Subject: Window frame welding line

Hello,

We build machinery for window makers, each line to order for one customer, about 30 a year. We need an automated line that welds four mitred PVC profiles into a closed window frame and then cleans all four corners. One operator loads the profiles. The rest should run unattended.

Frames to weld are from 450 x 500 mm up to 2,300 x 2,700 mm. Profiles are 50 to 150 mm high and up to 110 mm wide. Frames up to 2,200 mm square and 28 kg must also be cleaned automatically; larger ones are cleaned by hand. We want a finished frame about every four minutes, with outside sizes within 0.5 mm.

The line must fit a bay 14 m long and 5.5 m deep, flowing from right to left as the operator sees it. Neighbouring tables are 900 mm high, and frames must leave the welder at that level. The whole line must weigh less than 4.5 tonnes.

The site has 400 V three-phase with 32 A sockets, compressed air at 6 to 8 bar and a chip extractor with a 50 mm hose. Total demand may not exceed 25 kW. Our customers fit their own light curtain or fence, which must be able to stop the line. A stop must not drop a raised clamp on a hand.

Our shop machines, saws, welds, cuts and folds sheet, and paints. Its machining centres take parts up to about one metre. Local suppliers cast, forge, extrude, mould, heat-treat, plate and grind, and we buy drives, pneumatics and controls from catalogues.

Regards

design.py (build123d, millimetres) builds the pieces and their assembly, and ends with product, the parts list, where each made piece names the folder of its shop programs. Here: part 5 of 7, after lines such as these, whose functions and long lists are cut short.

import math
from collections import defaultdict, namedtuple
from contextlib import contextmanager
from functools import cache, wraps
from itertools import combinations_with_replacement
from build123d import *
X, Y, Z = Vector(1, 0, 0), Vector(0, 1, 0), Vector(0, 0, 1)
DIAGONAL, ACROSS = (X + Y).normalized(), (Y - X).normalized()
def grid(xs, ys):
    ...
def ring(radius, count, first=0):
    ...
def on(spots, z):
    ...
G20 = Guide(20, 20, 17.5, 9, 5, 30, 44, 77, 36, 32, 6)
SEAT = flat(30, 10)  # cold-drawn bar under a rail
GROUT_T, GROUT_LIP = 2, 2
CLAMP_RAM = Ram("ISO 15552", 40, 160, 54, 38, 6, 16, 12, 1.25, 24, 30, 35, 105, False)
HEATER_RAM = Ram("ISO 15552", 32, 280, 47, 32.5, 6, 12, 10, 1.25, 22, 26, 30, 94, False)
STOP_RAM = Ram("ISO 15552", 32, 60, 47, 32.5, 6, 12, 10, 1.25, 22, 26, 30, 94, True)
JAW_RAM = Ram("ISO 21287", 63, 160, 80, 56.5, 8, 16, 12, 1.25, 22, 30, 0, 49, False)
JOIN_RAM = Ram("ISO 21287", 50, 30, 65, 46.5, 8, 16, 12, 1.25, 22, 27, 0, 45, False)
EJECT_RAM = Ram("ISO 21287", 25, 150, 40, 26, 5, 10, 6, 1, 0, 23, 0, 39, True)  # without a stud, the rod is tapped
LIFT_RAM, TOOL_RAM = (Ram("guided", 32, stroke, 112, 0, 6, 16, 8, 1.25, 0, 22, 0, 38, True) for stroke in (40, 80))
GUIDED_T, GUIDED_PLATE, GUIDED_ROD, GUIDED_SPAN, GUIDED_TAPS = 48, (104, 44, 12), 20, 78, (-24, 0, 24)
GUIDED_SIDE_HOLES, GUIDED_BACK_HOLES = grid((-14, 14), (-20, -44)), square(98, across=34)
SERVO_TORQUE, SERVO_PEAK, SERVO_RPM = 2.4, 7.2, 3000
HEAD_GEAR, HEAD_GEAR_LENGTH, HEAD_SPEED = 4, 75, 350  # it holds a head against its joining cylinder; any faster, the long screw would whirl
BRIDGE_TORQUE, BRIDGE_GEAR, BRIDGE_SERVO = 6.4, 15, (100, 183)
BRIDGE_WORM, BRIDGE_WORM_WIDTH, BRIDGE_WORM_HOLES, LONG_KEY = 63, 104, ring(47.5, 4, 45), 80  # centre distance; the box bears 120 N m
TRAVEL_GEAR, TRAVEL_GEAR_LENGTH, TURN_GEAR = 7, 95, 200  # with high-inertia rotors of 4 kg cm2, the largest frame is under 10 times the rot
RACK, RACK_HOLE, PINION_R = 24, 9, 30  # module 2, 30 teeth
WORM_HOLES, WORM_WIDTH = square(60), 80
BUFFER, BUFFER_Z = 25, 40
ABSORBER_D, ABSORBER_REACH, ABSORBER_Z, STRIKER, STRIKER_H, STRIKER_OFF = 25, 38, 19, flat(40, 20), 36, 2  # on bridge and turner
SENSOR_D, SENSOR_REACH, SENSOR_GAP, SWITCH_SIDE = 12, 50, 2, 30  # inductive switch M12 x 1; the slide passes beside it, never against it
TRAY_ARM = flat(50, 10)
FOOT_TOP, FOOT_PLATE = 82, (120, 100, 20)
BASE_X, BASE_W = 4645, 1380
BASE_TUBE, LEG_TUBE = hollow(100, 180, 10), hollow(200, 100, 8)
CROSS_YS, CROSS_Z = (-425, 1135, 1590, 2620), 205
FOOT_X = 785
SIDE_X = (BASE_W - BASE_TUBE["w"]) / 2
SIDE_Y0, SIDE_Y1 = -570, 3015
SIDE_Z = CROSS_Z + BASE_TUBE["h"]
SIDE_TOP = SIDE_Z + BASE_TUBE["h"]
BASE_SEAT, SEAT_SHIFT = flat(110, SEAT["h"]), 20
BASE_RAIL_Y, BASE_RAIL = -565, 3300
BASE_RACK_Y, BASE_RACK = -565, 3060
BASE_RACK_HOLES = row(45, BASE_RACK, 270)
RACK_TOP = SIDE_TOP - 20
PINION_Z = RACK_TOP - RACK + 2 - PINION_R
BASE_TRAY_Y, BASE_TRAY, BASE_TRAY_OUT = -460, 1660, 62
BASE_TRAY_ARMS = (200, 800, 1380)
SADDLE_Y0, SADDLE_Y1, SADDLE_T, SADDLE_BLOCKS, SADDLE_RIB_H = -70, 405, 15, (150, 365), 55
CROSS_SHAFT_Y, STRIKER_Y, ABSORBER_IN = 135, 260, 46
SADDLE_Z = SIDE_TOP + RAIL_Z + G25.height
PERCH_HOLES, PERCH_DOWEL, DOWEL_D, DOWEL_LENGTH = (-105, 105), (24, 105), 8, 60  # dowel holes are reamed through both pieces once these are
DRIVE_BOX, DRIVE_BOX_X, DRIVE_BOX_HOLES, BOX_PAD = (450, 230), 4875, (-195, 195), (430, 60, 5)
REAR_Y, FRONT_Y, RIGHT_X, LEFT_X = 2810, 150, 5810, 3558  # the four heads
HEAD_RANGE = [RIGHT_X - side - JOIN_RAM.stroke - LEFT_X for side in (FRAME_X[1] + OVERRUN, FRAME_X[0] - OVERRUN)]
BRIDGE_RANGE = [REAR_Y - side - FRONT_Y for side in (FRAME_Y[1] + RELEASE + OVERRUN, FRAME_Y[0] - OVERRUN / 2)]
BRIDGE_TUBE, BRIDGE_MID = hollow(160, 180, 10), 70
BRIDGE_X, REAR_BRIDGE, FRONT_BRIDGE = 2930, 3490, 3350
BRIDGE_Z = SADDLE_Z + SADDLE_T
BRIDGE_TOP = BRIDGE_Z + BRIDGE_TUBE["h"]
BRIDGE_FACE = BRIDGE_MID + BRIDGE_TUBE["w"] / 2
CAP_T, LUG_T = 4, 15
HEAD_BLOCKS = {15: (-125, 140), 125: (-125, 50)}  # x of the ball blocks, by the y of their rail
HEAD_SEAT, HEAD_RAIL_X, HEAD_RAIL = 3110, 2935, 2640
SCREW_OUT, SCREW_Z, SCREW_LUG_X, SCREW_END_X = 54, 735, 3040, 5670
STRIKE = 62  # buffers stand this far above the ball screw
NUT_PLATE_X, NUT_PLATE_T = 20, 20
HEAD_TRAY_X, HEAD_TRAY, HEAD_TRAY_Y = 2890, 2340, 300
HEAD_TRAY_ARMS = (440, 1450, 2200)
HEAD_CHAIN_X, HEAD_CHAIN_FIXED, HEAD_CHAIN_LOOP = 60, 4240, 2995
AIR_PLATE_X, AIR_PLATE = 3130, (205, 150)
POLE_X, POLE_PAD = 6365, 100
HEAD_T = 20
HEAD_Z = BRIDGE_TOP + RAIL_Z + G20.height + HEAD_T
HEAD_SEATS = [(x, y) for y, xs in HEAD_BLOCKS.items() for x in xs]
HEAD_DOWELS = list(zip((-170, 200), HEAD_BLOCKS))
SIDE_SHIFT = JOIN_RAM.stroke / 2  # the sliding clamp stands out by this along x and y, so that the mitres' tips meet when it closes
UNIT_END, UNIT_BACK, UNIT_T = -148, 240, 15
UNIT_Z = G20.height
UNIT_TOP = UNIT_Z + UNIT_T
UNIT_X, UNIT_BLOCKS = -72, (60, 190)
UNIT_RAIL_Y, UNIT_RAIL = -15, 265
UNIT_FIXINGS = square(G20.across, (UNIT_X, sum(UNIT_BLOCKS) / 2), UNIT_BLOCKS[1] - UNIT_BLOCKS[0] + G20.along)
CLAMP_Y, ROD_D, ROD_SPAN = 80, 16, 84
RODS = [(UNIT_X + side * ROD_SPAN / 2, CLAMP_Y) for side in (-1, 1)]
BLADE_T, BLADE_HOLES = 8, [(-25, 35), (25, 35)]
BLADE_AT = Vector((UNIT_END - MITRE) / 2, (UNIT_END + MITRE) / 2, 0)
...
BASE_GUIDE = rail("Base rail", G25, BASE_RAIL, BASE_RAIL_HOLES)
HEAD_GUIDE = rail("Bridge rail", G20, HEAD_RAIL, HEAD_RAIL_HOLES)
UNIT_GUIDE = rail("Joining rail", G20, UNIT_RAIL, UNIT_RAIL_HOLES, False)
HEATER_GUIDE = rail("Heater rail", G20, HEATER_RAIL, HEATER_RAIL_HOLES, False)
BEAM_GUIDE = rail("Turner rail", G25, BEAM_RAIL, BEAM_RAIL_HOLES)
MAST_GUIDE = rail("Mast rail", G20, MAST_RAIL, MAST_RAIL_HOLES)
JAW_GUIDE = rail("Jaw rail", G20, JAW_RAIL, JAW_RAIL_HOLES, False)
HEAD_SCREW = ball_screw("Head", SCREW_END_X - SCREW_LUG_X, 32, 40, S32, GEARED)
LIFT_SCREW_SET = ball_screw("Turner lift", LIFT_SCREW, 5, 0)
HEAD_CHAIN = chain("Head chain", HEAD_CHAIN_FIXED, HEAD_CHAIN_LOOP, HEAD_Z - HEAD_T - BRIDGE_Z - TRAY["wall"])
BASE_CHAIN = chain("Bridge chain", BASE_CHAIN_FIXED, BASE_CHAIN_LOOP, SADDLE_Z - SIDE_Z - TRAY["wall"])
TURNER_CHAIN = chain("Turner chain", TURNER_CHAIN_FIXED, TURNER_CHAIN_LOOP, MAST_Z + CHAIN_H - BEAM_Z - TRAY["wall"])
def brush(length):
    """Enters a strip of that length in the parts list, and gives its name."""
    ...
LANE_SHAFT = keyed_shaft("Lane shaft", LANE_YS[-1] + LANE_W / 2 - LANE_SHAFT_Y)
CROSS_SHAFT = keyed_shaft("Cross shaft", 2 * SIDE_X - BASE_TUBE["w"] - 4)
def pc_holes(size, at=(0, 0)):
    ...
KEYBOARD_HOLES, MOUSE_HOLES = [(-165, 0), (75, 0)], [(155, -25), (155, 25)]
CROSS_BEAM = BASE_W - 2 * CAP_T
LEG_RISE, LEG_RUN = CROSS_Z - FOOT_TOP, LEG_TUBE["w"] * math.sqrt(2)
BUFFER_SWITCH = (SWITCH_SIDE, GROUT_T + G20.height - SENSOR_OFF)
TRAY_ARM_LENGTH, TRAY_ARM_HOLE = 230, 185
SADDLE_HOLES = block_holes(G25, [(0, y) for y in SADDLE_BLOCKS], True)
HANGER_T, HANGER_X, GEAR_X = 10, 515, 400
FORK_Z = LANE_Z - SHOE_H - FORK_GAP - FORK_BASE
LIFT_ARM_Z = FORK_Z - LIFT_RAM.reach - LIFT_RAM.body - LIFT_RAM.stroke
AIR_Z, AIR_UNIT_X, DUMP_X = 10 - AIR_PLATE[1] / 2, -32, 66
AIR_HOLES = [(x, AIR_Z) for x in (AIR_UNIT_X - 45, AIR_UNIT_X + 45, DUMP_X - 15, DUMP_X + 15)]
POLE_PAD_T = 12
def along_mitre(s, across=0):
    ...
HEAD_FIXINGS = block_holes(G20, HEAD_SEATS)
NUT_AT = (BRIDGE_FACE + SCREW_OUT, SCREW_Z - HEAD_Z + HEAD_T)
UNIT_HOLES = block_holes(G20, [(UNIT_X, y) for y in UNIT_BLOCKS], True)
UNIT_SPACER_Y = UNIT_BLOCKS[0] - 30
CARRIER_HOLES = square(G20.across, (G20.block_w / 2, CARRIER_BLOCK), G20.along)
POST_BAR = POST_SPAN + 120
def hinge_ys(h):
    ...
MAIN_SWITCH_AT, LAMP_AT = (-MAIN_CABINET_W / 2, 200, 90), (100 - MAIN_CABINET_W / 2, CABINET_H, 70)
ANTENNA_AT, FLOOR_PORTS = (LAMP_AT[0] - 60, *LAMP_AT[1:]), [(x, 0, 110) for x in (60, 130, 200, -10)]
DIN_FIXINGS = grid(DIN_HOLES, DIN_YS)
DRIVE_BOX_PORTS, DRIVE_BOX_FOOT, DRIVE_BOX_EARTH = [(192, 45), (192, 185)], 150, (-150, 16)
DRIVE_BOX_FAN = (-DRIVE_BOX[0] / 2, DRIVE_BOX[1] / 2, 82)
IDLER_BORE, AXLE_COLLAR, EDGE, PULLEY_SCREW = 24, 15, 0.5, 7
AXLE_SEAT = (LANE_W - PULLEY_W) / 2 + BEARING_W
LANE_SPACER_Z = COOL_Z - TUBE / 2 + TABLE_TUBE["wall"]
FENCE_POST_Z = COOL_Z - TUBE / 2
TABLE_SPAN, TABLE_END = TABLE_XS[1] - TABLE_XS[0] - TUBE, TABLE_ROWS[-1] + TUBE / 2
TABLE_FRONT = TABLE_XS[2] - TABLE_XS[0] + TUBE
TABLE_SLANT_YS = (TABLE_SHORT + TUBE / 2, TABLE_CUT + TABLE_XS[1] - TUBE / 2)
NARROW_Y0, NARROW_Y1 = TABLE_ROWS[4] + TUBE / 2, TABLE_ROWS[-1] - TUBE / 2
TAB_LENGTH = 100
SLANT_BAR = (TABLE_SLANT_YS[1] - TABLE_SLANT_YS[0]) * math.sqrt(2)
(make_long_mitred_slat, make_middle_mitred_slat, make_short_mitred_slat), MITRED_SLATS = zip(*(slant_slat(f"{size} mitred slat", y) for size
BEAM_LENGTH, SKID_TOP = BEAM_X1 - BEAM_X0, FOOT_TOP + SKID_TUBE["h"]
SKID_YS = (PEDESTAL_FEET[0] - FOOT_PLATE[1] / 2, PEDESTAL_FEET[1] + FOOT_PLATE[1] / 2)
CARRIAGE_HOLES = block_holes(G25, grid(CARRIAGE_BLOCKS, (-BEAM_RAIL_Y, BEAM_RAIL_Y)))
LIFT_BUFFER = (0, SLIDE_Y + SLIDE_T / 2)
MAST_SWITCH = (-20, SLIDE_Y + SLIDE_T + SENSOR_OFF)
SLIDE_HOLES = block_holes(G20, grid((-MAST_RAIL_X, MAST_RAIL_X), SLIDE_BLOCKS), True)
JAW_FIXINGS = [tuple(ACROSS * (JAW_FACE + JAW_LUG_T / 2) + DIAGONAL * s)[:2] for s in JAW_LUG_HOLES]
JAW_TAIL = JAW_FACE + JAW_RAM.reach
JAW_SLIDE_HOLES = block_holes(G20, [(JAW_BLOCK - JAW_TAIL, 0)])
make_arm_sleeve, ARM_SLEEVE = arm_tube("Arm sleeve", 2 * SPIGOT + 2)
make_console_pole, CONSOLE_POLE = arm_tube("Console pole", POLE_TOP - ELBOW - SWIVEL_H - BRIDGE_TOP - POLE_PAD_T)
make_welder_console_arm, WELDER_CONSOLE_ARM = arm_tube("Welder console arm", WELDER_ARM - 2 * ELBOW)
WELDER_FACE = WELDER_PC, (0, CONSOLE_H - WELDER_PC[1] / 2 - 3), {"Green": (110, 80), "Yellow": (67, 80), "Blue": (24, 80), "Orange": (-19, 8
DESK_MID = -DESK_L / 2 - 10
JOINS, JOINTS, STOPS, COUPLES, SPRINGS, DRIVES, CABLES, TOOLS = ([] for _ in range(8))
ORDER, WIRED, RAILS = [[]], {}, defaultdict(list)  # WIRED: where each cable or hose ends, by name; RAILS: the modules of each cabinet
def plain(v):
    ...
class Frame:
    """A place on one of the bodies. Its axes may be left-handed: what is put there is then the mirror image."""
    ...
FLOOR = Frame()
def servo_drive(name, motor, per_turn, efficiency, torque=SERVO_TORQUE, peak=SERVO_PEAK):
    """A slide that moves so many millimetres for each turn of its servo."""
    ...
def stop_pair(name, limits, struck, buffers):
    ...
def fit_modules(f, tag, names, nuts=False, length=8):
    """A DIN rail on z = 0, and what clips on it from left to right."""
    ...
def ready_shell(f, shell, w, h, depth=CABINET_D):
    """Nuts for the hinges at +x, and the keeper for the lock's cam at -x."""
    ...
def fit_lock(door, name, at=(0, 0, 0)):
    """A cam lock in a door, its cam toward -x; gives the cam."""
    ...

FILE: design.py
def hang_door(f, name, tag, shell_and_keeper, w, h, depth=CABINET_D, vents=()):
    (shell, catch), face = shell_and_keeper, depth + DOOR_D
    door = f.joint(f"{tag} door", "hinge", Y * f.hand, (w / 2 + HINGE_AXIS, h / 2, depth), [0, DOOR_SWING], after={f"{tag} lock": 90})
    swing = JOINTS[-1]
    with f.group(f"{tag} door", [X * 14, Z * 80]):
        leaf = door.put(name, (0, 0, face), -Z, -X)
        door.put_all("Clinch nut M4", [(w / 2 - CABINET_T, y, depth + HINGE_HOLE) for y in hinge_ys(h)], -X, travel=10, press=leaf)
        if name != "Console door":
            door.earth(f"{tag} door", leaf, (w / 2 - EARTH_IN, h / 2, face), -Z)
        for vent, spot in vents:
            door.put(vent, (*spot, face), snap=leaf)
        swing["holds_by"] = [fit_lock(door, f"{tag} lock", (LOCK_IN - w / 2, h / 2, face)), catch]
    heads = []
    for y in hinge_ys(h):
        f.step([f.place("Hinge leaf", (w / 2, y, depth), X, Z), door.place("Door leaf", (w / 2, y, depth), X, Z)], X)
        heads = [side.screws(4, 8, [(w / 2 + 3, y, depth + way * HINGE_HOLE)], X, "Button screw")[0] for side, way in ((door, 1), (f, -1))]
    STOPS.extend({"joint": door.body, "at": end, "between": pair} for end, pair in ((0, [leaf, shell]), (DOOR_SWING, heads)))


def cabinet(f, tag, main, rows):
    """A cabinet, screwed through its mounting panel to two posts behind it."""
    w, top = MAIN_CABINET_W if main else CABINET_W, CABINET_T + PANEL_GAP + PANEL_T
    with f.group(f"{tag} cabinet", Z, 100):
        shell = f.put("Main cabinet" if main else "Head cabinet")
        for port in CABINET_PORTS:
            f.fitting("Cable gland", (*port, 0), -Z)
        f.earth(tag, shell, (0, CABINET_H - EARTH_IN, 0), x=-Y)
        parts = ready_shell(f, shell, w, CABINET_H)
    f.put_all("Panel spacer", on(CABINET_HOLES, CABINET_T), travel=200)
    with f.group(f"{tag} mounting panel", Z, 200):
        panel = f.put("Mounting panel", (0, 0, top - PANEL_T))
        f.put_all("Clinch nut M5", on(DIN_FIXINGS, top - PANEL_T), -Z, press=panel)
    f.screws(5, 20, on(CABINET_HOLES, top), travel=200)
    for y, names in zip(DIN_YS, rows):
        fit_modules(f.at((0, y, top)), tag, names)
    board = WIRED[tag, "board"] = f.at((*BOARD_AT, top + BOARD_GAP)).axes(X * f.hand, Y)
    board.put_all("Board spacer", on(BOARD_HOLES, -BOARD_GAP), travel=200)
    board.put("Interlock board", travel=200)
    board.screws(3, 16, on(BOARD_HOLES, BOARD_T), travel=200)
    if main:
        f.fitting("Main switch", MAIN_SWITCH_AT, -X, travel=SWITCH_DEPTH + 5)
        f.fitting("Signal lamp", LAMP_AT, Y)
        f.put("Antenna", ANTENNA_AT, Y)
        f.put("Switch nut", Vector(ANTENNA_AT) - Y * CABINET_T, -Y, travel=20)
        for port in FLOOR_PORTS:
            f.fitting("Cable gland", port, -Y)
    WIRED[tag, "cabinet"] = f
    hang_door(f, "Main cabinet door" if main else "Cabinet door", tag, parts, w, CABINET_H)


# ---------------------------------------------------------------- belts
def cheeks(f, name, t=CHEEK_T):
    """The two end plates at a pulley; f lies on its axis, x toward the beam."""
    sides = [f.at((0, side * LANE_W / 2, 0), Y * side) for side in (-1, 1)]
    for side in sides:
        side.put(name)
    cheek_screws(f, t)


def cheek_screws(f, t=CHEEK_T):
    for side in (-1, 1):
        f.at((0, side * LANE_W / 2, 0), Y * side).screws(5, 5 * ((LANE_W + 2 * t) // 5), [(*CHEEK_HOLES[0], t)], kind="Button screw" if t == CHEEK_T else "Cap screw")


def idler(f, name, kind):
    cheeks(f, kind)
    axle = f.at((0, LANE_W / 2, 0), -Y)
    wheel, seats = axle.joint(name, "hinge"), (AXLE_SEAT - BEARING_W, LANE_W - AXLE_SEAT)
    with f.group(name, -X, 100):
        pulley = wheel.put("Idler pulley", (0, 0, seats[0]))
        pin = axle.put("Idler axle")
        for z, way in zip(seats, (-Z, Z)):
            axle.step([axle.place("Bearing inner ring", (0, 0, z), press=pin), wheel.place("Bearing outer ring", (0, 0, z), press=pulley)], way)
    for side in (-1, 1):
        f.screws(6, 16, [(0, side * (LANE_W / 2 + CHEEK_T), 0)], Y * side, "Button screw")
    return pulley


def key_pulley(f):
    f.key_hub((PULLEY_W - KEY_LENGTH) / 2, PULLEY_SCREW, 20, Z, 60)


def key_pinion(f):
    f.key_hub(4, RACK + 4, 10, -Z)


def key_worm(f, width=WORM_WIDTH, key="Key", length=KEY_LENGTH):
    f.key_hub(-width - 16, -width - 10, 10, -Z, length + 12, key)


def splice(f, name, follows, drive, wheels):
    copy = f.place(name)
    ORDER[-1].append({"put": [copy], "in_place": "threaded"})
    COUPLES.append({"follows": follows, "drive": drive, "between": wheels, "belt": copy})


def outfeed(b, tag, slant):
    """The belt inside a bridge, on two lift cylinders; its gearmotor hangs at that slant."""
    lift, drive = f"{tag} belt lift", f"{tag} belt"
    f = b.of(lift).at((0, OUTFEED_Y, 0))
    for k, x in enumerate(OUTFEED_LIFTS):
        post = b.at((x, LIFT_Y, FORK_Z), x=Y)
        post.at((0, 0, -LIFT_RAM.reach)).piston(LIFT_RAM, lift, Z, 60, 100, k > 0)
        post.screws(6, 20, on(GUIDED_BACK_HOLES, LIFT_ARM_Z - LIFT_ARM_T - FORK_Z), -Z)
        top = post.of(lift)
        fork = top.put("Belt fork", (0, FORK_T / 2, 0), -Y, way=Z)
        top.screws(8, 20, [(s, 0, FORK_BASE) for s in GUIDED_TAPS[::2]])
        f.put("Belt shoe", (x, SHOE_W / 2, LANE_Z - PIVOT_DROP), -Y, way=Z)
        f.put("Dowel", (x, -DOWEL_LENGTH / 2, LANE_Z - PIVOT_DROP), Y, way=-Y, press=fork)
    DRIVES[-1].update(rated=2 * DRIVES[-1]["rated"], peak=2 * DRIVES[-1]["peak"])
    with f.group(f"{tag} outfeed", Z, 150):
        f.put("Outfeed beam", (OUTFEED_X0 + LANE_GAP, 0, LANE_Z))
        wheel = idler(f.at((OUTFEED_X1, 0, PULLEY_Z), x=-X), f"{tag} belt idler", "Guard cheek")
        end = f.at((OUTFEED_X0, 0, PULLEY_Z))
        motor = end.at((0, LANE_W / 2 + CHEEK_T, 0), -Y, X.rotate(Axis.Y, slant))
        shaft = motor.joint(drive, "hinge")
        with end.group(f"{tag} belt drive", Y):
            pair = motor.step([motor.place("Belt gearmotor"), shaft.place("Belt gear output")])
            end.put("Motor cheek", (0, LANE_W / 2, 0), Y, way=-Y)
            motor.screws(6, 16, on(ring(GEARMOTOR_BOLTS, 4), CHEEK_T), kind="Button screw")
            hub = shaft.at((0, 0, CHEEK_T + (LANE_W - PULLEY_W) / 2))
            pulley = hub.put("Drive pulley")
            key_pulley(hub)
        end.put("Guard cheek", (0, -LANE_W / 2, 0), -Y)
        cheek_screws(end)
        splice(end, "Outfeed belt", f"{tag} belt idler", drive, [wheel, pulley])
    f.screws(6, 35, [(x + s, 0, LANE_Z - SHOE_H) for x in OUTFEED_LIFTS for s in SHOE_HOLES], -Z)
    WIRED[drive] = motor
    DRIVES.append({"joint": drive, "by": pair, "rated": 14, "peak": 28, "speed": 900})


# ---------------------------------------------------------------- consoles
def sleeve(f, tube, fitting):
    """A tube along x on the spigot at the origin, and whatever fitting() puts in its far end."""
    name, length = tube
    f.put(name, way=X)
    for x in (SPIGOT / 2, length - SPIGOT / 2):
        for side in (-1, 1):
            f.screws(5, 10, [(x, side * ARM_TUBE["w"] / 2, 0)], Y * side, "Button screw")
        if x == SPIGOT / 2:
            fitting()


def swivel(joint, base, neck, kind="Swivel"):
    """The base is screwed on in that of its four positions which is nearest to the neck's."""
    base = max((base.at(x=way) for way in (X, Y, -X, -Y)), key=lambda f: f.x.dot(neck.x))
    off = math.degrees(math.asin(base.x.cross(neck.x).Z)) * (1 if neck.body == joint["name"] else -1)
    joint.update(holds_by=base.step([base.place(f"{kind} base"), neck.place(f"{kind} neck")]), range=plain((-SWIVEL_STOP - off, SWIVEL_STOP - off)))
    STOPS.extend({"joint": joint["name"], "at": end, "between": joint["holds_by"]} for end in joint["range"])
    base.screws(6, 16, on(SWIVEL_HOLES, 8))


def console(arm, tag, face):
    """A console that hangs on a swivel at the arm's origin, its screen toward the front."""
    top = Frame(arm.origin, body=arm.body).joint(f"{tag.lower()} console", "hinge")
    f, (size, at, buttons), slope = top.at((0, -CONSOLE_D / 2, -CONSOLE_H), Y, -X), face, math.radians(DESK_SLOPE)
    desk = top.at((0, -CONSOLE_D / 2 - 2 * CABINET_T * math.sin(slope), DESK_Z - CONSOLE_H), Z.rotate(Axis.X, DESK_SLOPE))
    with top.group(f"{tag} console", -Z):
        shell = f.put(f"{tag} console")
        back = f.axes(-X, Y) if tag == "Welder" else f  # the door opens away from what carries the arm
        f.put("Cable bushing", (0, DESK_Z - 20, CABINET_T), press=shell)
        desk.put("Console desk", way=-Y, weld=shell)
        top.put("Console nut plate", (0, 0, -CABINET_T - TORQUE_T), way=Y, travel=120, weld=shell)
        if tag == "Cleaner":
            top.put("Antenna", (-CONSOLE_ANTENNA, 0, 0))
        swivel(JOINTS[-1], top, arm)
        computer = f.place(f"{tag} panel PC", (*at, 0), -Z, -X)
        f.step([computer, f.place(f"{tag} screen", (*at, 0), -Z, -X, glue=computer)], -Z)
        f.screws(4, 8, on(pc_holes(size, at), CABINET_T), kind="Button screw")
        for colour, spot in buttons.items():
            f.fitting(f"{colour} button", (*spot, 0), -Z)
        for name in ("Keyboard", "Mouse"):
            desk.put(name, (0, DESK_MID, 0))
        desk.screws(4, 8, [(x, DESK_MID + y, -CABINET_T) for x, y in KEYBOARD_HOLES + MOUSE_HOLES], -Z, "Button screw")
        hang_door(back, "Console door", f"{tag.lower()} console", ready_shell(back, shell, CONSOLE_W, CONSOLE_H, CONSOLE_D), CONSOLE_W, CONSOLE_H, CONSOLE_D)
    WIRED[tag, "console"] = f, desk, face


def support_arm(f, tag, heading, tubes, face):
    """Swivel, riser, elbow, arm, elbow, drop and console; without a riser, swivel and elbow are one."""
    riser, reach, drop = tubes
    arm = f.joint(f"{tag.lower()} console arm", "hinge").at(x=heading)
    swivel(JOINTS[-1], f, arm, "Swivel" if riser else "Elbow swivel")
    top = arm.at((0, 0, SWIVEL_H + (riser[1] if riser else 0) + ELBOW))
    tip = top.at((reach[1] + 2 * ELBOW, 0, 0))
    WIRED[tag, "arm"] = f, top, tip
    if riser:
        sleeve(arm.at((0, 0, SWIVEL_H), -X, Z), riser, lambda: top.put("Elbow"))
    sleeve(top.at((ELBOW, 0, 0)), reach, lambda: tip.put("Elbow", x=-X, way=X))
    sleeve(tip.at((0, 0, -ELBOW), X, -Z), drop, lambda: console(tip.at((0, 0, -ELBOW - drop[1] - SWIVEL_H)), tag, face))


# ---------------------------------------------------------------- welder
def clamp_unit(u, tag, column):
    """One of a head's two clamps; its profile runs along -x, with its back on y = 0."""
    sliding = column != "Clamp column"
    lower, upper = u.at(BLADE_AT + Z * UNIT_TOP, x=DIAGONAL), u.of(tag).at(BLADE_AT + Z * PRESSURE_Z, -Z, -DIAGONAL)
    with u.group(f"{tag} table", [-Y * 40, Z * 400] if sliding else Z):
        u.put("Sliding bearing plate" if sliding else "Bearing plate", (0, 0, UNIT_Z))
        if sliding:
            stop = u.at((*along_mitre(MELT_AT), UNIT_Z + UNIT_T / 2), -ACROSS, DIAGONAL)
            with stop.group(f"{tag} melt stop", Z, 30):
                stop.put("Melt stop screw", (0, 0, -MELT_FACE - MELT_HEAD))
                stop.put("Nut M8", (0, 0, -MELT_EAR), way=-Z, travel=30)
        lower.put("Bead blade")
        lower.screws(6, 20, on(BLADE_HOLES, BLADE_T), kind="Sunk screw")
        u.put("Profile fence", (UNIT_END, FENCE["w"] / 2, UNIT_TOP + FENCE["h"] / 2))
        u.screws(6, 45, [(UNIT_END + s, FENCE["w"] / 2 + 1, UNIT_TOP + FENCE["h"]) for s in FENCE_HOLES])
        u.put(column, (COLUMN_X - COLUMN_T / 2, 0, UNIT_TOP), X, way=Z)
        u.put_all("Guide rod", on(RODS, UNIT_TOP), X, Z, way=Z)
        u.screws(8, 30, on(RODS + [(COLUMN_X, y) for y in COLUMN_HOLES], UNIT_Z), -Z)
    u.screws(5, 20, on(UNIT_HOLES, UNIT_TOP)) if sliding else u.screws(5, 55, on(UNIT_FIXINGS, UNIT_TOP))
    slide = u.of(tag).at((UNIT_X, CLAMP_Y, PRESSURE_Z + PRESSURE_T))
    with u.group(f"{tag} pressure plate", Z, 150):
        guide = slide.put("Clamp block")
        for z, way in ((0, -Z), (CLAMP_BLOCK[2] - BUSH_LENGTH, Z)):
            slide.put_all("Clamp bush", [(side * ROD_SPAN / 2, 0, z) for side in (-1, 1)], way=way, press=guide)
        u.of(tag).put("Pressure plate", (0, 0, PRESSURE_Z), way=-Z)
        slide.screws(8, 30, on(CLAMP_BLOCK_HOLES, -PRESSURE_T), -Z)
        upper.put("Bead blade")
        upper.screws(6, 20, on(BLADE_HOLES, BLADE_T), kind="Sunk screw")
    with u.group(f"{tag} crown"):
        u.put("Clamp crown", (0, 0, CROWN_Z))
        u.at((UNIT_X, CLAMP_Y, CROWN_Z + CROWN_T), -Z).ram(CLAMP_RAM, tag, CROWN_T)
    u.screws(8, 30, on(RODS + [(COLUMN_X, y) for y in COLUMN_HOLES], CROWN_Z + CROWN_T))


def welding_head(f, tag, cabinet_x, cabinet_z, moving):
    mitre, second = f.at(x=DIAGONAL), f.at((SIDE_SHIFT, SIDE_SHIFT, 0)).axes(Y, X)
    joining = second.at((COLUMN_X, COLUMN_Y1 + JOIN_SET + JOIN_RAM.reach, 0), -Y)
    heater = mitre.at((CARRIER_END + HEATER_RAM.reach, 0, 0), -X, -Y)
    ejector = f.at((EJECT_X, FINGER_Y + FINGER["h"] + EJECT_RAM.reach, 0), -Y)
    WIRED[tag], nut_plate = f, None
    with f.group(f"{tag} head weldment"):
        base = f.put("Head plate", (0, 0, -HEAD_T))
        for lug, name in ((joining, "Joining lug"), (heater, "Heater lug"), (ejector, "Ejector lug")):
            lug.put(name, way=Y, weld=base)
        posts = f.put_all("Cabinet post", [(cabinet_x + side * POST_SPAN / 2, POST_Y, 0) for side in (-1, 1)], Y, Z, way=Z, weld=base)
        f.put("Post bar", (cabinet_x - POST_BAR / 2, POST_Y, POST_H + POST_TUBE["h"] / 2), weld=posts)
        if moving:
            nut_plate = f.put("Head nut plate", (NUT_PLATE_X, NUT_AT[0], NUT_AT[1] - HEAD_T), X, way=-Z, weld=base)
    if moving:
        f.screws(5, 25, on(HEAD_FIXINGS, 0))
    else:
        f.screws(8, 60, on(HEAD_SEATS, 0))
        f.put_all("Dowel", on(HEAD_DOWELS, -60), travel=70, press=base)
    # mitre stop, from below
    mitre.at((STOP_AT, 0, -HEAD_T)).ram(STOP_RAM, f"{tag} stop", HEAD_T, speed=200)
    stop = mitre.of(f"{tag} stop").at((STOP_AT, 0, STOP_RAM.reach - HEAD_T))
    stop.put("Stop rod nut")  # it locks the stop once that is turned into line with the mitre
    stop.put("Mitre stop", (0, STOP_BLADE[2] / 2, STOP_NUT), -Y, way=Z)
    # the sliding clamp
    hot = mitre.of(f"{tag} heater")
    mitre.guide(HEATER_GUIDE, (HEATER_RAIL_AT, 0, 0), X, [CARRIER_END - CARRIER_BLOCK - HEATER_RAIL_AT], hot.body)
    second.guide(UNIT_GUIDE, (UNIT_X, UNIT_RAIL_Y, 0), Y, [y - UNIT_RAIL_Y for y in UNIT_BLOCKS], f"{tag} joining")
    joining.ram(JOIN_RAM, f"{tag} joining", RAM_LUG_T, (0, JOIN_Z, 0), 50)
    second.of(f"{tag} joining").put("Rod nut", (COLUMN_X, COLUMN_Y1, JOIN_Z), Y, way=-Y, travel=25)
    clamp_unit(second.of(f"{tag} joining"), f"{tag} side clamp", "Black clamp column")
    # the hot plate on its diagonal slide; it floats sideways on its leaves
    heater.ram(HEATER_RAM, hot.body, RAM_LUG_T, (0, HEATER_Z, 0), 250)
    carrier = hot.at((CARRIER_END, -G20.block_w / 2, UNIT_Z), x=Y)
    with hot.group(f"{tag} hot plate", [-X * 25, Z * 500]):
        angle = carrier.put("Heater carrier")
        hot.put("Carrier tab", (LEAF_AT + LEAF_XS[1], 0, LEAF_Z - LEAF_H / 2), Y, Z, way=-X, weld=angle)
        floating = hot.joint(f"{tag} float", "slide", Y, (LEAF_AT, 0, LEAF_Z), [0, round(FLOAT, 2)], holds_by="load")
        for side in (1, -1):
            leaf = hot.at((LEAF_AT, side * HOT_PLATE[2] / 2, LEAF_Z), Y * side)
            tip, root = (plain(leaf.point((x, 0, LEAF_T / 2))) for x in LEAF_XS)
            SPRINGS.append({"copy": leaf.put("Float leaf"), "from": [hot.body, root], "to": [floating.body, tip]})
            leaf.screws(5, 8, [(LEAF_XS[1], z, LEAF_T) for z in LEAF_HOLES], kind="Button screw")
            if side > 0:
                floating.put("Hot plate", (HOT_AT, HOT_PLATE[2] / 2, HOT_Z), -Y)
            leaf.of(floating.body).screws(5, 8, [(LEAF_XS[0], z, LEAF_T) for z in LEAF_HOLES], kind="Button screw")
    carrier.put_all("Washer M5", on(CARRIER_HOLES, CARRIER["wall"]), travel=300)
    carrier.screws(5, 16, on(CARRIER_HOLES, CARRIER["wall"] + 1), travel=300)
    # the fixed clamp
    f.put("Unit spacer", (UNIT_X, UNIT_SPACER_Y, UNIT_Z / 2), x=Y)
    clamp_unit(f, f"{tag} long clamp", "Clamp column")
    # the finger that pushes the welded frame out over the belt
    ejector.ram(EJECT_RAM, f"{tag} ejector", EJECT_LUG_T, (0, EJECT_Z, 0))
    finger = f.of(f"{tag} ejector").at((EJECT_X, FINGER_Y, 0))
    finger.put("Ejector finger", (0, FINGER["h"] / 2, FINGER_Z), -Y, Z)
    finger.screws(EJECT_RAM.thread, 20, [(0, 0, EJECT_Z)], -Y, "Sunk screw")
    f.put("Heater guard", (GUARD_X, GUARD_Y0, 0), -X, -Y, way=X, travel=150)
    f.screws(5, 10, on(GUARD_HOLES, GUARD_T), kind="Button screw")
    rows = [["Valve island", "Terminal block", "Cut-out contactor", "Solid-state relay", "Temperature controller"], ["IO module"]]
    if tag == "rear right":
        rows[1] += ["PLC", "Safety relay", "Contactor", "Power supply"]
    cabinet(f.at((cabinet_x, CABINET_Y, cabinet_z), Y, -X), tag, tag == "rear right", rows)
    return nut_plate

def bridge(b, tag):
    """A bridge with its belt and two heads; b lies on the frame's edge, y outward."""
    rear, slide, WIRED[tag] = tag == "rear", f"{tag} left head", b
    length, middle = REAR_BRIDGE if rear else FRONT_BRIDGE, b.at((BASE_X, BRIDGE_MID, 0))
    screw_lug = b.at((SCREW_LUG_X, BRIDGE_FACE + SCREW_OUT, SCREW_Z), X)
    far_lug = screw_lug.at((0, STRIKE, LEFT_X - NUT_PLATE_X + HEAD_RANGE[1] + BUFFER - SCREW_LUG_X))
    under = FLOOR.of(b.body).at((BASE_X, FRONT_Y - BRIDGE_MID, 0))
    sides = [under, under.axes(-X, Y)]
    with b.group(f"{tag} bridge", Z if rear else [Z * STRIKER_H, Y * 1200], 300):
        tube = b.put("Rear bridge" if rear else "Front bridge", (BRIDGE_X, BRIDGE_MID, (BRIDGE_Z + BRIDGE_TOP) / 2))
        for x, way in ((BRIDGE_X, -X), (BRIDGE_X + length, X)):
            b.put("Bridge cap", (x, BRIDGE_MID, (BRIDGE_Z + BRIDGE_TOP) / 2), way, Y * way.X, weld=tube)
        seats = b.put_all("Bridge rail seat", [(BRIDGE_X, y, BRIDGE_TOP + SEAT["h"] / 2) for y in HEAD_BLOCKS], weld=tube)
        screw_lug.put("Screw lug", way=X, weld=tube)
        screw_lug.put("Screw end lug", (0, 0, SCREW_END_X - SCREW_LUG_X + 1), way=X, weld=tube)
        far_lug.put("Head buffer lug", way=X, weld=tube)
        b.put_all("Tray arm", [(HEAD_TRAY_X + s, HEAD_TRAY_Y - TRAY_ARM_HOLE, BRIDGE_Z - TRAY_ARM["h"] / 2) for s in HEAD_TRAY_ARMS], x=Y, way=-Z, weld=tube)
        b.put_all("Belt lift arm", [(x, LIFT_Y, LIFT_ARM_Z - LIFT_ARM_T) for x in OUTFEED_LIFTS], x=Y, way=-Y, weld=tube)
        if rear:
            feet = [(side, side.put("Bridge foot", (SIDE_X, 0, SADDLE_Z), way=-Z, weld=tube)) for side in (middle, middle.axes(-X, Y))]
            b.put("Pole pad", (POLE_X, BRIDGE_MID, BRIDGE_TOP), weld=tube)
            air = b.at((AIR_PLATE_X, 8, BRIDGE_Z), -Y)
            air.put("Air plate", way=-Y, weld=tube)
            air.put("Air service unit", (AIR_UNIT_X, AIR_Z, 0), -Z, -X)
            air.put("Dump valve", (DUMP_X, AIR_Z, 0), -Z, -X)
            air.screws(5, 10, on(AIR_HOLES, CAP_T), kind="Button screw")
        else:
            strikers = []
            for side, name in zip(sides, ("Chain saddle", "Saddle")):
                saddle = side.put(name, (SIDE_X, 0, SADDLE_Z), way=-Z, weld=tube)
                side.put("Saddle rib", (SIDE_X - SADDLE_T / 2, 0, BRIDGE_Z), X, way=Y, weld=[tube, saddle])
                strikers.append(side.put("Striker", (SIDE_X - ABSORBER_IN - STRIKER_OFF, STRIKER_Y, SADDLE_Z - STRIKER_H), Y, Z, way=-Z, weld=saddle))
                side.put("Shaft hanger", (HANGER_X, CROSS_SHAFT_Y, PINION_Z), X, way=-Z, weld=tube)
            gear = WIRED["bridge"] = under.at((GEAR_X, CROSS_SHAFT_Y, PINION_Z), X)
            gear.put("Gearmotor hanger", way=-Y, weld=tube)
            shaft = gear.joint("bridge shaft", "hinge")
            motor = gear.step([gear.place("Bridge gearmotor"), shaft.place("Bridge gear output", x=-Y)], -Z)
            gear.screws(8, 20, on(BRIDGE_WORM_HOLES, HANGER_T))
            rings = [side.at((HANGER_X, CROSS_SHAFT_Y, PINION_Z), -X).flange_bearing(shaft.body) for side in sides]
            shaft.put("Cross shaft", (0, 0, -CROSS_SHAFT / 2 - GEAR_X), x=-Y, travel=CROSS_SHAFT + 10)
            key_worm(shaft.at(x=-Y), BRIDGE_WORM_WIDTH, "Long key", LONG_KEY)
            pinions = []
            for side, bearing in zip(sides, rings):
                hub = side.of(shaft.body).at((SIDE_X - BASE_TUBE["w"] / 2, CROSS_SHAFT_Y, PINION_Z), -X, -Z)
                pinions.append(hub.put("Pinion", way=-Z))
                key_pinion(hub)
                bearing.lock_bearing()
    if rear:
        middle.screws(10, 65, on(grid((-SIDE_X, SIDE_X), PERCH_HOLES), BRIDGE_Z))
        for side, foot in feet:
            side.put("Dowel", (SIDE_X - PERCH_DOWEL[0], PERCH_DOWEL[1], SIDE_TOP + 1), travel=70, press=foot)
    else:
        for side in sides:
            side.at((SIDE_X, 0, BRIDGE_Z)).screws(6, 22, on(SADDLE_HOLES, 0))
        under.at((BASE_W / 2 + BASE_TRAY_OUT, SADDLE_BLOCKS[1], SADDLE_Z), x=Y).chain_end(b.body, SADDLE_T)
        racks = []
        for side in (FLOOR.at((BASE_X, 0, 0)), FLOOR.at((BASE_X, 0, 0)).axes(-X, Y)):
            f = side.at((SIDE_X - BASE_TUBE["w"] / 2, BASE_RACK_Y, RACK_TOP), -X)
            racks.append(f.rack("Base rack", BASE_RACK_HOLES, -X, BASE_RACK + 100))
        COUPLES.append({"follows": shaft.body, "drive": b.body, "ratio": math.degrees(1 / PINION_R), "between": [pinions[0], racks[0]], "unit": True})
        servo_drive(b.body, motor, 2 * math.pi * PINION_R / BRIDGE_GEAR, 0.82, BRIDGE_TORQUE, 1.5 * BRIDGE_TORQUE)  # the drive's limit spares the worm box
    b.at((0, HEAD_TRAY_Y, BRIDGE_Z)).chain(slide, HEAD_CHAIN, "Head chain tray", HEAD_TRAY_X, HEAD_TRAY_ARMS, Y)
    for (y, xs), seat in zip(HEAD_BLOCKS.items(), seats):
        b.guide(HEAD_GUIDE, (HEAD_RAIL_X, y, BRIDGE_TOP + SEAT["h"]), X, [LEFT_X - x - HEAD_RAIL_X for x in xs], slide, seat=seat)
    right = b.at((RIGHT_X, 0, HEAD_Z))
    left = b.joint(slide, "slide", X, (LEFT_X, BRIDGE_MID, HEAD_Z), HEAD_RANGE).at((LEFT_X, 0, HEAD_Z)).axes(-X, Y)
    right.put_all("Head spacer", on(HEAD_SEATS, -HEAD_T - G20.height - GROUT_T))
    welding_head(right, f"{tag} right", 130 if rear else 35, CABINET_ZS[rear], False)
    nut_plate = welding_head(left, f"{tag} left", 28 if rear else 90, CABINET_ZS[rear], True)
    left.at((HEAD_CHAIN_X, HEAD_TRAY_Y, -HEAD_T)).chain_end(slide, HEAD_T)
    screw_lug.screw_drive(HEAD_SCREW, slide, LEFT_X - NUT_PLATE_X - NUT_PLATE_T - SCREW_LUG_X, NUT_PLATE_T, 1, SCREW_END_X - SCREW_LUG_X)
    DRIVES[-1].update(speed=HEAD_SPEED)
    stop_pair(slide, HEAD_RANGE, nut_plate, [screw_lug.put("Buffer", (0, STRIKE, LUG_T), travel=12), far_lug.put("Buffer", z=-Z, travel=12)])
    screw_lug.home_switch(slide, (SWITCH_SIDE, STRIKE, LUG_T))
    outfeed(b, tag, 45 if rear else 90)
    return None if rear else strikers[0]


def welder():
    base = FLOOR.at((BASE_X, 0, 0))
    sides, beams, lugs, strips = [base, base.axes(-X, Y)], [], [], []
    for y in CROSS_YS:
        middle = CROSS_Z + BASE_TUBE["h"] / 2
        with base.group(f"cross beam {len(beams) + 1}"):
            beams.append(base.put("Rear cross beam" if y == CROSS_YS[-1] else "Cross beam", (-CROSS_BEAM / 2, y, middle)))
            for side in sides:
                side.put("Base cap", (CROSS_BEAM / 2, y, middle), X, weld=beams[-1])
                leg = side.put("Splayed leg", (CROSS_BEAM / 2 - LEG_RUN / 2, y, CROSS_Z), Y, (X - Z).normalized(), way=-Z, weld=beams[-1])
                side.put("Foot plate", (FOOT_X, y, FOOT_TOP - FOOT_PLATE[2]), way=-Z, weld=leg)
                side.machine_foot((FOOT_X, y))
    middle, seat = (SIDE_Z + SIDE_TOP) / 2, SIDE_TOP + BASE_SEAT["h"]
    for side, way in zip(sides, (1, -1)):
        beam = base.put("Right side beam" if way > 0 else "Left side beam", (way * SIDE_X, SIDE_Y0, middle), x=Y, weld=beams)
        for y, out in ((SIDE_Y0, -Y), (SIDE_Y1, Y)):
            base.put("Base cap", (way * SIDE_X, y, middle), out, -X * out.Y, weld=beam)
        strips.append(side.put("Base rail seat", (SIDE_X - SEAT_SHIFT, SIDE_Y0, seat - BASE_SEAT["h"] / 2), x=Y, weld=beam))
        struck = side.at((SIDE_X - ABSORBER_IN, FRONT_Y - BRIDGE_MID + STRIKER_Y, seat))
        ends = [struck.at((0, end + out * (STRIKER["h"] / 2 + ABSORBER_REACH + LUG_T), 0)).axes(X, -Y * out).at(z=Y, x=-X) for end, out in zip(BRIDGE_RANGE, (-1, 1))]
        for end in ends:
            end.put("Absorber lug", way=Y, weld=strips[-1])
        lugs.append(ends)
        if way > 0:
            base.put_all("Tray arm", [(BASE_W / 2 + BASE_TRAY_OUT - TRAY_ARM_HOLE, BASE_TRAY_Y + s, SIDE_Z - TRAY_ARM["h"] / 2) for s in BASE_TRAY_ARMS], way=-Z, weld=beam)
    front = FLOOR.joint("bridge", "slide", Y, (BASE_X, FRONT_Y - BRIDGE_MID, BRIDGE_Z), BRIDGE_RANGE)
    for side, strip in zip(sides, strips):
        side.guide(BASE_GUIDE, (SIDE_X, BASE_RAIL_Y, seat), Y, [FRONT_Y - BRIDGE_MID + y - BASE_RAIL_Y for y in SADDLE_BLOCKS], front.body, seat=strip)
    absorbers = [[end.absorber((0, ABSORBER_Z)) for end in ends] for ends in lugs]
    lugs[0][1].home_switch(front.body, (SWITCH_SIDE, ABSORBER_Z, LUG_T))
    base.at((BASE_W / 2 + BASE_TRAY_OUT, 0, SIDE_Z), x=Y).chain(front.body, BASE_CHAIN, "Base chain tray", BASE_TRAY_Y, BASE_TRAY_ARMS)
    box = WIRED["drive box"] = FLOOR.at((DRIVE_BOX_X, CROSS_YS[-1] + DRIVE_BOX_FOOT, SIDE_Z + BOX_PAD[2]), -Y)
    FLOOR.put("Drive box pad", (DRIVE_BOX_X, CROSS_YS[-1], SIDE_Z))
    with box.group("drive box", Y):
        shell, hung = box.put("Drive box"), box.axes(-X, Y)
        for port in DRIVE_BOX_PORTS:
            box.fitting("Cable gland", (*port, 0), -Z)
        box.earth("drive box", shell, (*DRIVE_BOX_EARTH, 0), x=Y)
        parts = ready_shell(hung, shell, *DRIVE_BOX)
    box.screws(6, 16, [(x, CABINET_T, DRIVE_BOX_FOOT) for x in DRIVE_BOX_HOLES], Y)
    fit_modules(box.at((0, DRIVE_BOX[1] / 2, CABINET_T)), "drive box", ["Servo drive", "Servo drive", "Bridge servo drive", "Belt inverter", "Belt inverter"], True, 10)
    box.put("Filter fan", DRIVE_BOX_FAN, -X, Z, snap=shell)
    hang_door(hung, "Drive box door", "drive box", parts, *DRIVE_BOX)
    base.put_all("Bridge spacer", [(x, REAR_Y + BRIDGE_MID + y, seat) for x, y in grid((-SIDE_X, SIDE_X), PERCH_HOLES)])
    bridge(FLOOR.at((0, REAR_Y, 0)), "rear")
    stop_pair(front.body, BRIDGE_RANGE, bridge(front.at((0, FRONT_Y, 0)).axes(X, -Y), "front"), absorbers[0])
    support_arm(FLOOR.at((POLE_X, REAR_Y + BRIDGE_MID, BRIDGE_TOP + POLE_PAD_T)), "Welder", X, (CONSOLE_POLE, WELDER_CONSOLE_ARM, ARM_SLEEVE), WELDER_FACE)


# ---------------------------------------------------------------- tables
def table_foot(leg, name, at):
    """An insert in a leg's end, and the foot with its lock nut."""
    FLOOR.put("Leg insert", (*at, LEG_Z), way=-Z, press=leg)
    with FLOOR.group(f"foot of {leg}", -Z, 60):
        FLOOR.put(name, (*at, 0))
        FLOOR.put("Nut M12", (*at, LEG_Z - INSERT_RIM - NUTS[12][1]), travel=70)


def cooling_table():
    f, half, drive = FLOOR, TUBE / 2, "cooling belts"
    rails, legs = [], {}
    with f.group("cooling stand"):
        for x in COOL_XS:
            rails.append(f.put("Stand rail", (x, COOL_Y0, COOL_Z), x=Y))
            if x != COOL_XS[-1]:
                ties = f.put_all("Stand tie", [(x + half, y, COOL_Z) for y in COOL_YS], weld=rails[-1])
            if x != COOL_XS[0]:
                JOINS.extend([rails[-1], other, "weld"] for other in behind)
            behind = ties
        for x, rail_copy in zip(COOL_XS[::2], rails[::2]):
            for y in COOL_YS:
                legs[x, y] = f.put("Stand leg", (x, y, LEG_Z), Y, Z, way=-Z, weld=rail_copy)
            for a, b in zip(COOL_YS, COOL_YS[1:]):
                f.put("Stand side stretcher", (x, a + half, STRETCHER_Z), x=Y, weld=[legs[x, a], legs[x, b]])
        for y in COOL_YS[::2]:
            f.put("Stand stretcher", (COOL_XS[0] + half, y, STRETCHER_Z), weld=[legs[x, y] for x in COOL_XS[::2]])
        for x, rail_copy in zip(COOL_XS, rails):
            f.put("Fence post", (x, COOL_END + FENCE_POST["h"] / 2, FENCE_POST_Z), Y, Z, weld=rail_copy)
            f.put("Tube plug", (x, COOL_Y0, COOL_Z), -Y, press=rail_copy)
        gear = WIRED[drive] = f.at((LANE_X1, COOL_DRIVE_Y, PULLEY_Z), Y, -Z)
        gear.put("Torque plate", weld=rails[-1])
        for at, leg in legs.items():
            table_foot(leg, "Stand foot", at)
    shaft = gear.joint(drive, "hinge").at(x=-X)
    motor = gear.step([gear.place("Cooling gearmotor"), shaft.place("Cooling gear output")], -Z)
    gear.screws(6, 20, on(WORM_HOLES, TORQUE_T))
    DRIVES.append({"joint": drive, "by": motor, "rated": 36, "peak": 72, "speed": 420})
    lanes = []
    for k, y in enumerate(LANE_YS, 1):
        lane = f.at((0, y, 0))
        lane.put_all("Lane spacer", [(x, 0, LANE_SPACER_Z) for x in COOL_XS])
        with lane.group(f"lane {k}"):
            lane.put("Cooling beam", (LANE_X0 + LANE_GAP, 0, LANE_Z))
            wheel = idler(lane.at((LANE_X0, 0, PULLEY_Z)), f"lane {k} idler", "Idler cheek")
            cheeks(lane.at((LANE_X1, 0, PULLEY_Z), x=-X), "Shaft cheek", SHAFT_CHEEK_T)
            bearing = lane.at((LANE_X1, -LANE_W / 2 - SHAFT_CHEEK_T, PULLEY_Z), -Y).flange_bearing(drive)
        lane.screws(6, 80, [(x, 0, COOL_Z - half) for x in COOL_XS], -Z)
        hub = shaft.at((0, 0, y - PULLEY_W / 2 - COOL_DRIVE_Y))
        lanes.append((k, lane, hub, bearing, [wheel, hub.put("Drive pulley", way=X, travel=100)]))
    shaft.put("Lane shaft", (0, 0, LANE_SHAFT_Y - COOL_DRIVE_Y), way=-Z, travel=LANE_SHAFT + 10)
    key_worm(shaft)
    for k, lane, hub, bearing, wheels in lanes:
        key_pulley(hub)
        bearing.lock_bearing()
        splice(lane.at((LANE_X0, 0, PULLEY_Z)), "Cooling belt", f"lane {k} idler", drive, wheels)
    f.put("Cooling fence", (COOL_FENCE_X, COOL_FENCE_Y + COOL_FENCE["w"] / 2, COOL_FENCE_Z))
    f.screws(6, 16, [(x, COOL_END + FENCE_POST["h"], COOL_FENCE_Z + z) for x, z in grid(COOL_XS, FENCE_BOLTS)], Y)
    eye = WIRED["photocell"] = f.at((PHOTOCELL_X, COOL_FENCE_Y, COOL_FENCE_Z + FENCE_BOLTS[0]))
    eye.put("Photocell", z=-Y, way=Y)
    eye.put("Switch nut", (0, COOL_FENCE["w"], 0), Y)


def brush_run(length):
    """The brushes are cut to the slats' lengths only, and laid end to end on the bars: where each begins, and its length."""
    sizes = [TABLE_SPAN, TABLE_SPAN + TABLE_NARROW_X, *(int(slat - TUBE / 2) for _, _, slat in MITRED_SLATS)]
    runs = (run for count in range(1, 5) for run in combinations_with_replacement(sizes, count) if sum(run) <= length)
    run = max(runs, key=lambda run: sum(run) - 15 * len(run))
    gap = (length - sum(run)) / len(run)
    return [(sum(run[:k]) + (k + 0.5) * gap, size) for k, size in enumerate(run)]


def table_section(first, bar_names):
    """Three bars behind a front tube, with the slats between them, their legs and their brushes."""
    f, half, strips = FLOOR.at((0, 0, TABLE_Z)), TUBE / 2, []

    def member(name, at, length, weld=(), x=X, inset=(0, 0)):
        copy = f.put(name, at, -Z if first and name == "Bolted table bar" else Z, x, Z, weld=weld)
        strips.extend((brush(size), Vector(at) + x * (inset[0] + s) + Z * half, x, copy) for s, size in brush_run(int(length - sum(inset))))
        return copy

    xs = TABLE_XS[first:first + 3]
    front = member("Table front", (xs[0] - half, 0), TABLE_FRONT)
    bars = [member(name, (x, half), TABLE_SHORT if name == "Short table bar" else TABLE_END - half, front, Y) for x, name in zip(xs, bar_names)]
    slats = {}
    for span, y in grid((0, 1), TABLE_ROWS):
        if not (y > TABLE_SHORT if (first, span) == (0, 0) else (first, span) == (3, 1) and NARROW_Y0 < y < NARROW_Y1):
            slats[span, y] = member("Table slat", (xs[span] + half, y), TABLE_SPAN, bars[span:span + 2])
    if first:
        narrow = member("Narrow table bar", (TABLE_NARROW_X, NARROW_Y0), NARROW_Y1 - NARROW_Y0, [slats[1, NARROW_Y0 - half], slats[1, NARROW_Y1 + half]], Y)
        for y in TABLE_ROWS[5:-1]:
            member("Short table slat", (xs[1] + half, y), TABLE_SPAN + TABLE_NARROW_X, [bars[1], narrow])
    else:
        slant = member("Slant table bar", (TABLE_SLANT_YS[0] - TABLE_CUT, TABLE_SLANT_YS[0]), SLANT_BAR, [slats[0, TABLE_SHORT], bars[1]], DIAGONAL, (half, half))
        for name, y, length in MITRED_SLATS:
            member(name, (xs[1] - half - length, y), length, [slant, bars[1]], inset=(half, 0))
    legs = {}
    for k in range(first, first + 3):
        ys = TABLE_LEGS.get(k, ())
        for y in ys:
            legs[k, y] = FLOOR.put("Bolted table leg" if (k, y) == (3, 0) else "Table leg", (TABLE_XS[k], y, LEG_Z), X, Z, way=-Z, weld=bars[k - first] if y else front)
        for a, b in zip(ys, ys[1:]):
            name = "Front side stretcher" if b - a == ys[1] else "Right rear stretcher" if first else "Left rear stretcher"
            FLOOR.put(name, (TABLE_XS[k], a + half, STRETCHER_Z), x=Y, weld=[legs[k, a], legs[k, b]])
    if first:
        FLOOR.put("Right table stretcher", (xs[0] + half, 0, STRETCHER_Z), weld=[legs[3, 0], legs[5, 0]])
    else:
        stretcher = FLOOR.put("Left table stretcher", (xs[0] + half, 0, STRETCHER_Z), weld=legs[0, 0])
        FLOOR.put("Stretcher tab", (TABLE_XS[3] - half - TAB["h"] / 2, 0, STRETCHER_Z - TAB_LENGTH / 2), X, Z, weld=stretcher)
    f.put("Tube plug", (xs[-1] + half if first else xs[0] - half, 0), X if first else -X, press=front)
    for (k, y), leg in legs.items():
        table_foot(leg, "Table foot", (TABLE_XS[k], y))
    for name, at, x, tube in strips:
        f.put(name, at, x=x, glue=tube)


def brush_table():
    with FLOOR.group("right table section"):
        table_section(3, ("Bolted table bar", "Table bar", "Table bar"))
    with FLOOR.group("left table section", -Y):
        table_section(0, ("Short table bar", "Table bar", "Bolted table bar"))
    seam, wall, bolts = TABLE_XS[3] - TUBE / 2, TABLE_TUBE["wall"], [(y, TABLE_Z) for y in TABLE_BOLTS]
    FLOOR.screws(8, 16, [(seam - wall, y, z) for y, z in bolts], -X, travel=60)
    FLOOR.screws(8, 16, [(seam - TAB["h"], 0, STRETCHER_Z + z) for z in TAB_BOLTS], -X)
    FLOOR.put_all("Nut M8", [(seam + wall, y, z) for y, z in bolts + [(0, STRETCHER_Z + z) for z in TAB_BOLTS]], X, apart=True)


# ---------------------------------------------------------------- turner
def buffers(name, limits, struck, lugs):
    """A rubber buffer on each of two lugs, and the home switch beside the first."""
    stop_pair(name, limits, struck, [lug.put("Buffer", (0, BUFFER_Z, LUG_T), travel=12) for lug in lugs])
    lugs[0].home_switch(name, (*BUFFER_SWITCH, LUG_T))


def gripper(lift):
    actuator = WIRED["turn"] = lift.at((*TURN_AT, ARM_Z + ARM_T))
    turn = actuator.joint("turn", "hinge", limits=[-90, 0])
    motor = actuator.step([actuator.place("Turn actuator"), turn.place("Turn flange")])
    actuator.screws(8, 20, on(TURN_HOLES, 12))
    DRIVES.append({"joint": "turn", "by": motor, "rated": round(0.75 * TURN_GEAR * SERVO_TORQUE), "peak": round(0.75 * TURN_GEAR * SERVO_PEAK), "speed": 50, "brake": True})
    g = turn.at((0, 0, GRIP_Z - ARM_Z - ARM_T))
    lug, jaw = g.at(ACROSS * JAW_FACE, ACROSS, DIAGONAL), g.of("jaw").at(z=-Z, x=ACROSS)
    with g.group("gripper", -Z):
        arrow = g.put("Gripper plate")
        g.put_all("Gripper pin", on(GRIP_PINS, -PIN_LENGTH), way=-Z)
        g.screws(8, 30, on(GRIP_PINS, GRIP_T))
        lug.put("Jaw lug", way=Y)
        g.screws(8, 30, on(JAW_FIXINGS, GRIP_T))
    g.screws(8, 30, on(WRIST_HOLES, 0), -Z, "Sunk screw")
    g.guide(JAW_GUIDE, ACROSS * JAW_RAIL_AT, ACROSS, [JAW_BLOCK - JAW_RAIL_AT], jaw.body, -Z)
    lug.ram(JAW_RAM, jaw.body, JAW_LUG_T, (0, JAW_DROP, 0), 300)
    under, face = G20.height + JAW_SLIDE["h"], JAW_AT - JAW["h"]
    with jaw.group("jaw slide", X, 30):
        slide = jaw.put("Jaw slide", (JAW_TAIL, 0, JAW_DROP))
        jaw.put("Jaw post", (face, JAW_POST_T / 2, under), -Y, way=Z, weld=slide)
    jaw.screws(5, 35, [(JAW_TAIL + x, y, under) for x, y in JAW_SLIDE_HOLES])
    jaw.put("Gripper jaw", (face + JAW["h"] / 2, 0, PIN_LENGTH), X, -Z, way=Z)
    jaw.screws(6, 45, [(JAW_AT, 0, PIN_LENGTH - s) for s in JAW_SCREWS], X)
    TOOLS.append({"on": arrow, "at": plain(g.point((0, 0, -PIN_LENGTH))), "payload_kg": 28})


def turner():
    base, seat = FLOOR.at((0, TURNER_Y, 0)), BEAM_TOP + SEAT["h"]
    lugs = [base.at((TURNER_X + end + out * (STRIKER["h"] / 2 + ABSORBER_REACH + LUG_T), 0, BEAM_TOP), -X * out, -Y * out) for end, out in zip(TURNER_RANGE, (-1, 1))]
    with base.group("turner beam", Y):
        middle = (BEAM_Z + BEAM_TOP) / 2
        beam = base.put("Turner beam", (BEAM_X0, 0, middle))
        for x, way in ((BEAM_X0, -X), (BEAM_X1, X)):
            base.put("Beam cap", (x, 0, middle), way, Y * way.X, weld=beam)
        strips = [base.put(name, (BEAM_X0, y, seat - SEAT["h"] / 2), weld=beam) for name, y in (("Turner rail seat", -BEAM_RAIL_Y), ("Turner rack seat", BEAM_SEAT_Y))]
        for lug in lugs:
            lug.put("Twin absorber lug", way=Y, weld=beam)
        base.put_all("Tray arm", [(TURNER_TRAY_X + s, TURNER_TRAY_Y - TRAY_ARM_HOLE, BEAM_Z - TRAY_ARM["h"] / 2) for s in TURNER_TRAY_ARMS], x=Y, way=-Z, weld=beam)
        for x in PEDESTAL_XS:
            f, level = base.at((x, 0, 0)), (FOOT_TOP + SKID_TOP) / 2
            post = f.put("Pedestal", (0, 0, SKID_TOP), Y, Z, way=-Z, weld=beam)
            skid = f.put("Skid", (0, SKID_YS[0], level), x=Y, way=-Z, weld=post)
            f.put("Pedestal brace", (0, BRACE_Y, SKID_TOP), X, Y.rotate(Axis.X, BRACE_ANGLE), way=-Y, weld=[post, skid])
            for end, y, out in zip(SKID_YS, PEDESTAL_FEET, (-Y, Y)):
                f.put("Skid cap", (0, end, level), out, -X * out.Y, weld=skid)
                f.put("Foot plate", (0, y, FOOT_TOP - FOOT_PLATE[2]), way=-Z, weld=skid)
                f.machine_foot((0, y))
    t = base.joint("turner", "slide", X, (TURNER_X, 0, CARRIAGE_Z), TURNER_RANGE).at((TURNER_X, 0, 0))
    start = BEAM_X0 + BEAM_RAIL_IN
    for side, strip in zip((-1, 1), strips):
        base.guide(BEAM_GUIDE, (start, side * BEAM_RAIL_Y, seat), X, [TURNER_X + s - start for s in CARRIAGE_BLOCKS], t.body, seat=strip)
    rack_copy = base.at((start, BEAM_RACK_Y, seat)).rack("Turner rack", BEAM_RACK_HOLES)
    absorbers = [[lug.absorber((side * SWITCH_SIDE, TWIN_ABSORBER_Z)) for side in (-1, 1)] for lug in lugs]
    lugs[0].home_switch(t.body, (0, TWIN_ABSORBER_Z, LUG_T))
    base.at((0, TURNER_TRAY_Y, BEAM_Z)).chain(t.body, TURNER_CHAIN, "Turner chain tray", TURNER_TRAY_X, TURNER_TRAY_ARMS)
    # carriage and mast
    with t.group("carriage"):
        carriage = t.put("Carriage plate", (0, 0, CARRIAGE_Z))
        strikers = t.put_all("Striker", [(0, side * (SWITCH_SIDE - STRIKER_OFF), CARRIAGE_Z - STRIKER_H) for side in (-1, 1)], X, Z, way=-Z, weld=carriage)
        mast = t.put("Mast", (0, MAST_MID, MAST_Z), -Y, Z, way=Z, weld=carriage)
        t.put("Mast head", (0, 0, MAST_TOP), weld=mast)
    t.screws(6, 22, on(CARRIAGE_HOLES, MAST_Z))
    stop_pair(t.body, TURNER_RANGE, strikers[0], [absorbers[0][0], absorbers[1][1]])
    gear = WIRED["turner"] = t.at((0, TRAVEL_Y, MAST_Z), -Z, Y)
    shaft = gear.joint("turner pinion", "hinge")
    motor = gear.step([gear.place("Travel gearmotor"), shaft.place("Travel gear output")], -Z)
    gear.screws(6, 20, on(TRAVEL_HOLES, -10), -Z)
    hub = t.of(shaft.body).at((0, TRAVEL_Y, seat), x=Y)
    COUPLES.append({"follows": shaft.body, "drive": t.body, "ratio": math.degrees(1 / PINION_R), "between": [hub.put("Pinion", way=-Z), rack_copy], "unit": True})
    key_pinion(hub)
    servo_drive(t.body, motor, 2 * math.pi * PINION_R / TRAVEL_GEAR, 0.92)
    t.at((TURNER_CHAIN_X, TURNER_TRAY_Y, MAST_Z), -Z).chain_end(t.body, CARRIAGE_T)
    # lift and arm
    lift = t.joint("turner lift", "slide", Z, (0, SLIDE_Y, ARM_Z), LIFT_RANGE)
    for side in (-1, 1):
        t.guide(MAST_GUIDE, (side * MAST_RAIL_X, MAST_Y, MAST_RAIL_Z), Z, [z - MAST_RAIL_Z for z in SLIDE_BLOCKS], lift.body, -Y, mast)
    face = lift.at((0, SLIDE_Y + SLIDE_T, 0), -Y)
    with lift.group("turner arm", -Y):
        slide = face.put("Lift slide")
        arm = lift.put("Turner arm", (0, 0, ARM_Z), way=-Y, weld=slide)
        lift.put_all("Arm rib", [(side * RIB_X - RIB_T / 2, 0, ARM_Z + ARM_T) for side in (-1, 1)], X, way=Z, weld=[slide, arm])
    face.screws(5, 20, on(SLIDE_HOLES, SLIDE_T))
    stop_pair(lift.body, LIFT_RANGE, slide, [t.put("Buffer", (*LIFT_BUFFER, MAST_Z), travel=12), t.put("Buffer", (*LIFT_BUFFER, MAST_TOP), -Z, travel=12)])
    t.home_switch(lift.body, (*MAST_SWITCH, MAST_TOP), -Z)
    t.at((0, LIFT_SCREW_Y, MAST_TOP + LUG_T), -Z, Y).screw_drive(LIFT_SCREW_SET, lift.body, MAST_TOP + LUG_T - ARM_Z - ARM_T, ARM_T, -1, out=-X)
    gripper(lift)
    # covers
    with lift.group("hood", Z, 200):
        hood = lift.put("Arm hood", (HOOD_X0 + COVER_T, (HOOD_Y0 + HOOD_Y1) / 2, HOOD_Z1))
        for x, way in ((HOOD_X0, -X), (HOOD_X1 - COVER_T, X)):
            lift.put("Hood end", (x, 0, 0), X, way=way, weld=hood)
    for y, out in ((HOOD_Y0, -Y), (HOOD_Y1, Y)):
        lift.screws(5, 10, [(x, y, ARM_Z + ARM_T / 2) for x in HOOD_SCREWS], out, "Button screw")
    sides = [f.at((MAST_TUBE["w"] / 2, 0, 0), X) for f in (t, t.axes(-X, Y))]
    with t.group("mast cover", Z, 800):
        cover = t.put("Mast cover", (0, COVER_Y0 + 2 * COVER_T, COVER_Z2))
        for side in sides:
            side.put("Mast cover side", weld=cover)
    for side in sides:
        side.screws(5, 8, [(MAST_MID, z, COVER_T) for z in MAST_COVER_HOLES], kind="Button screw")
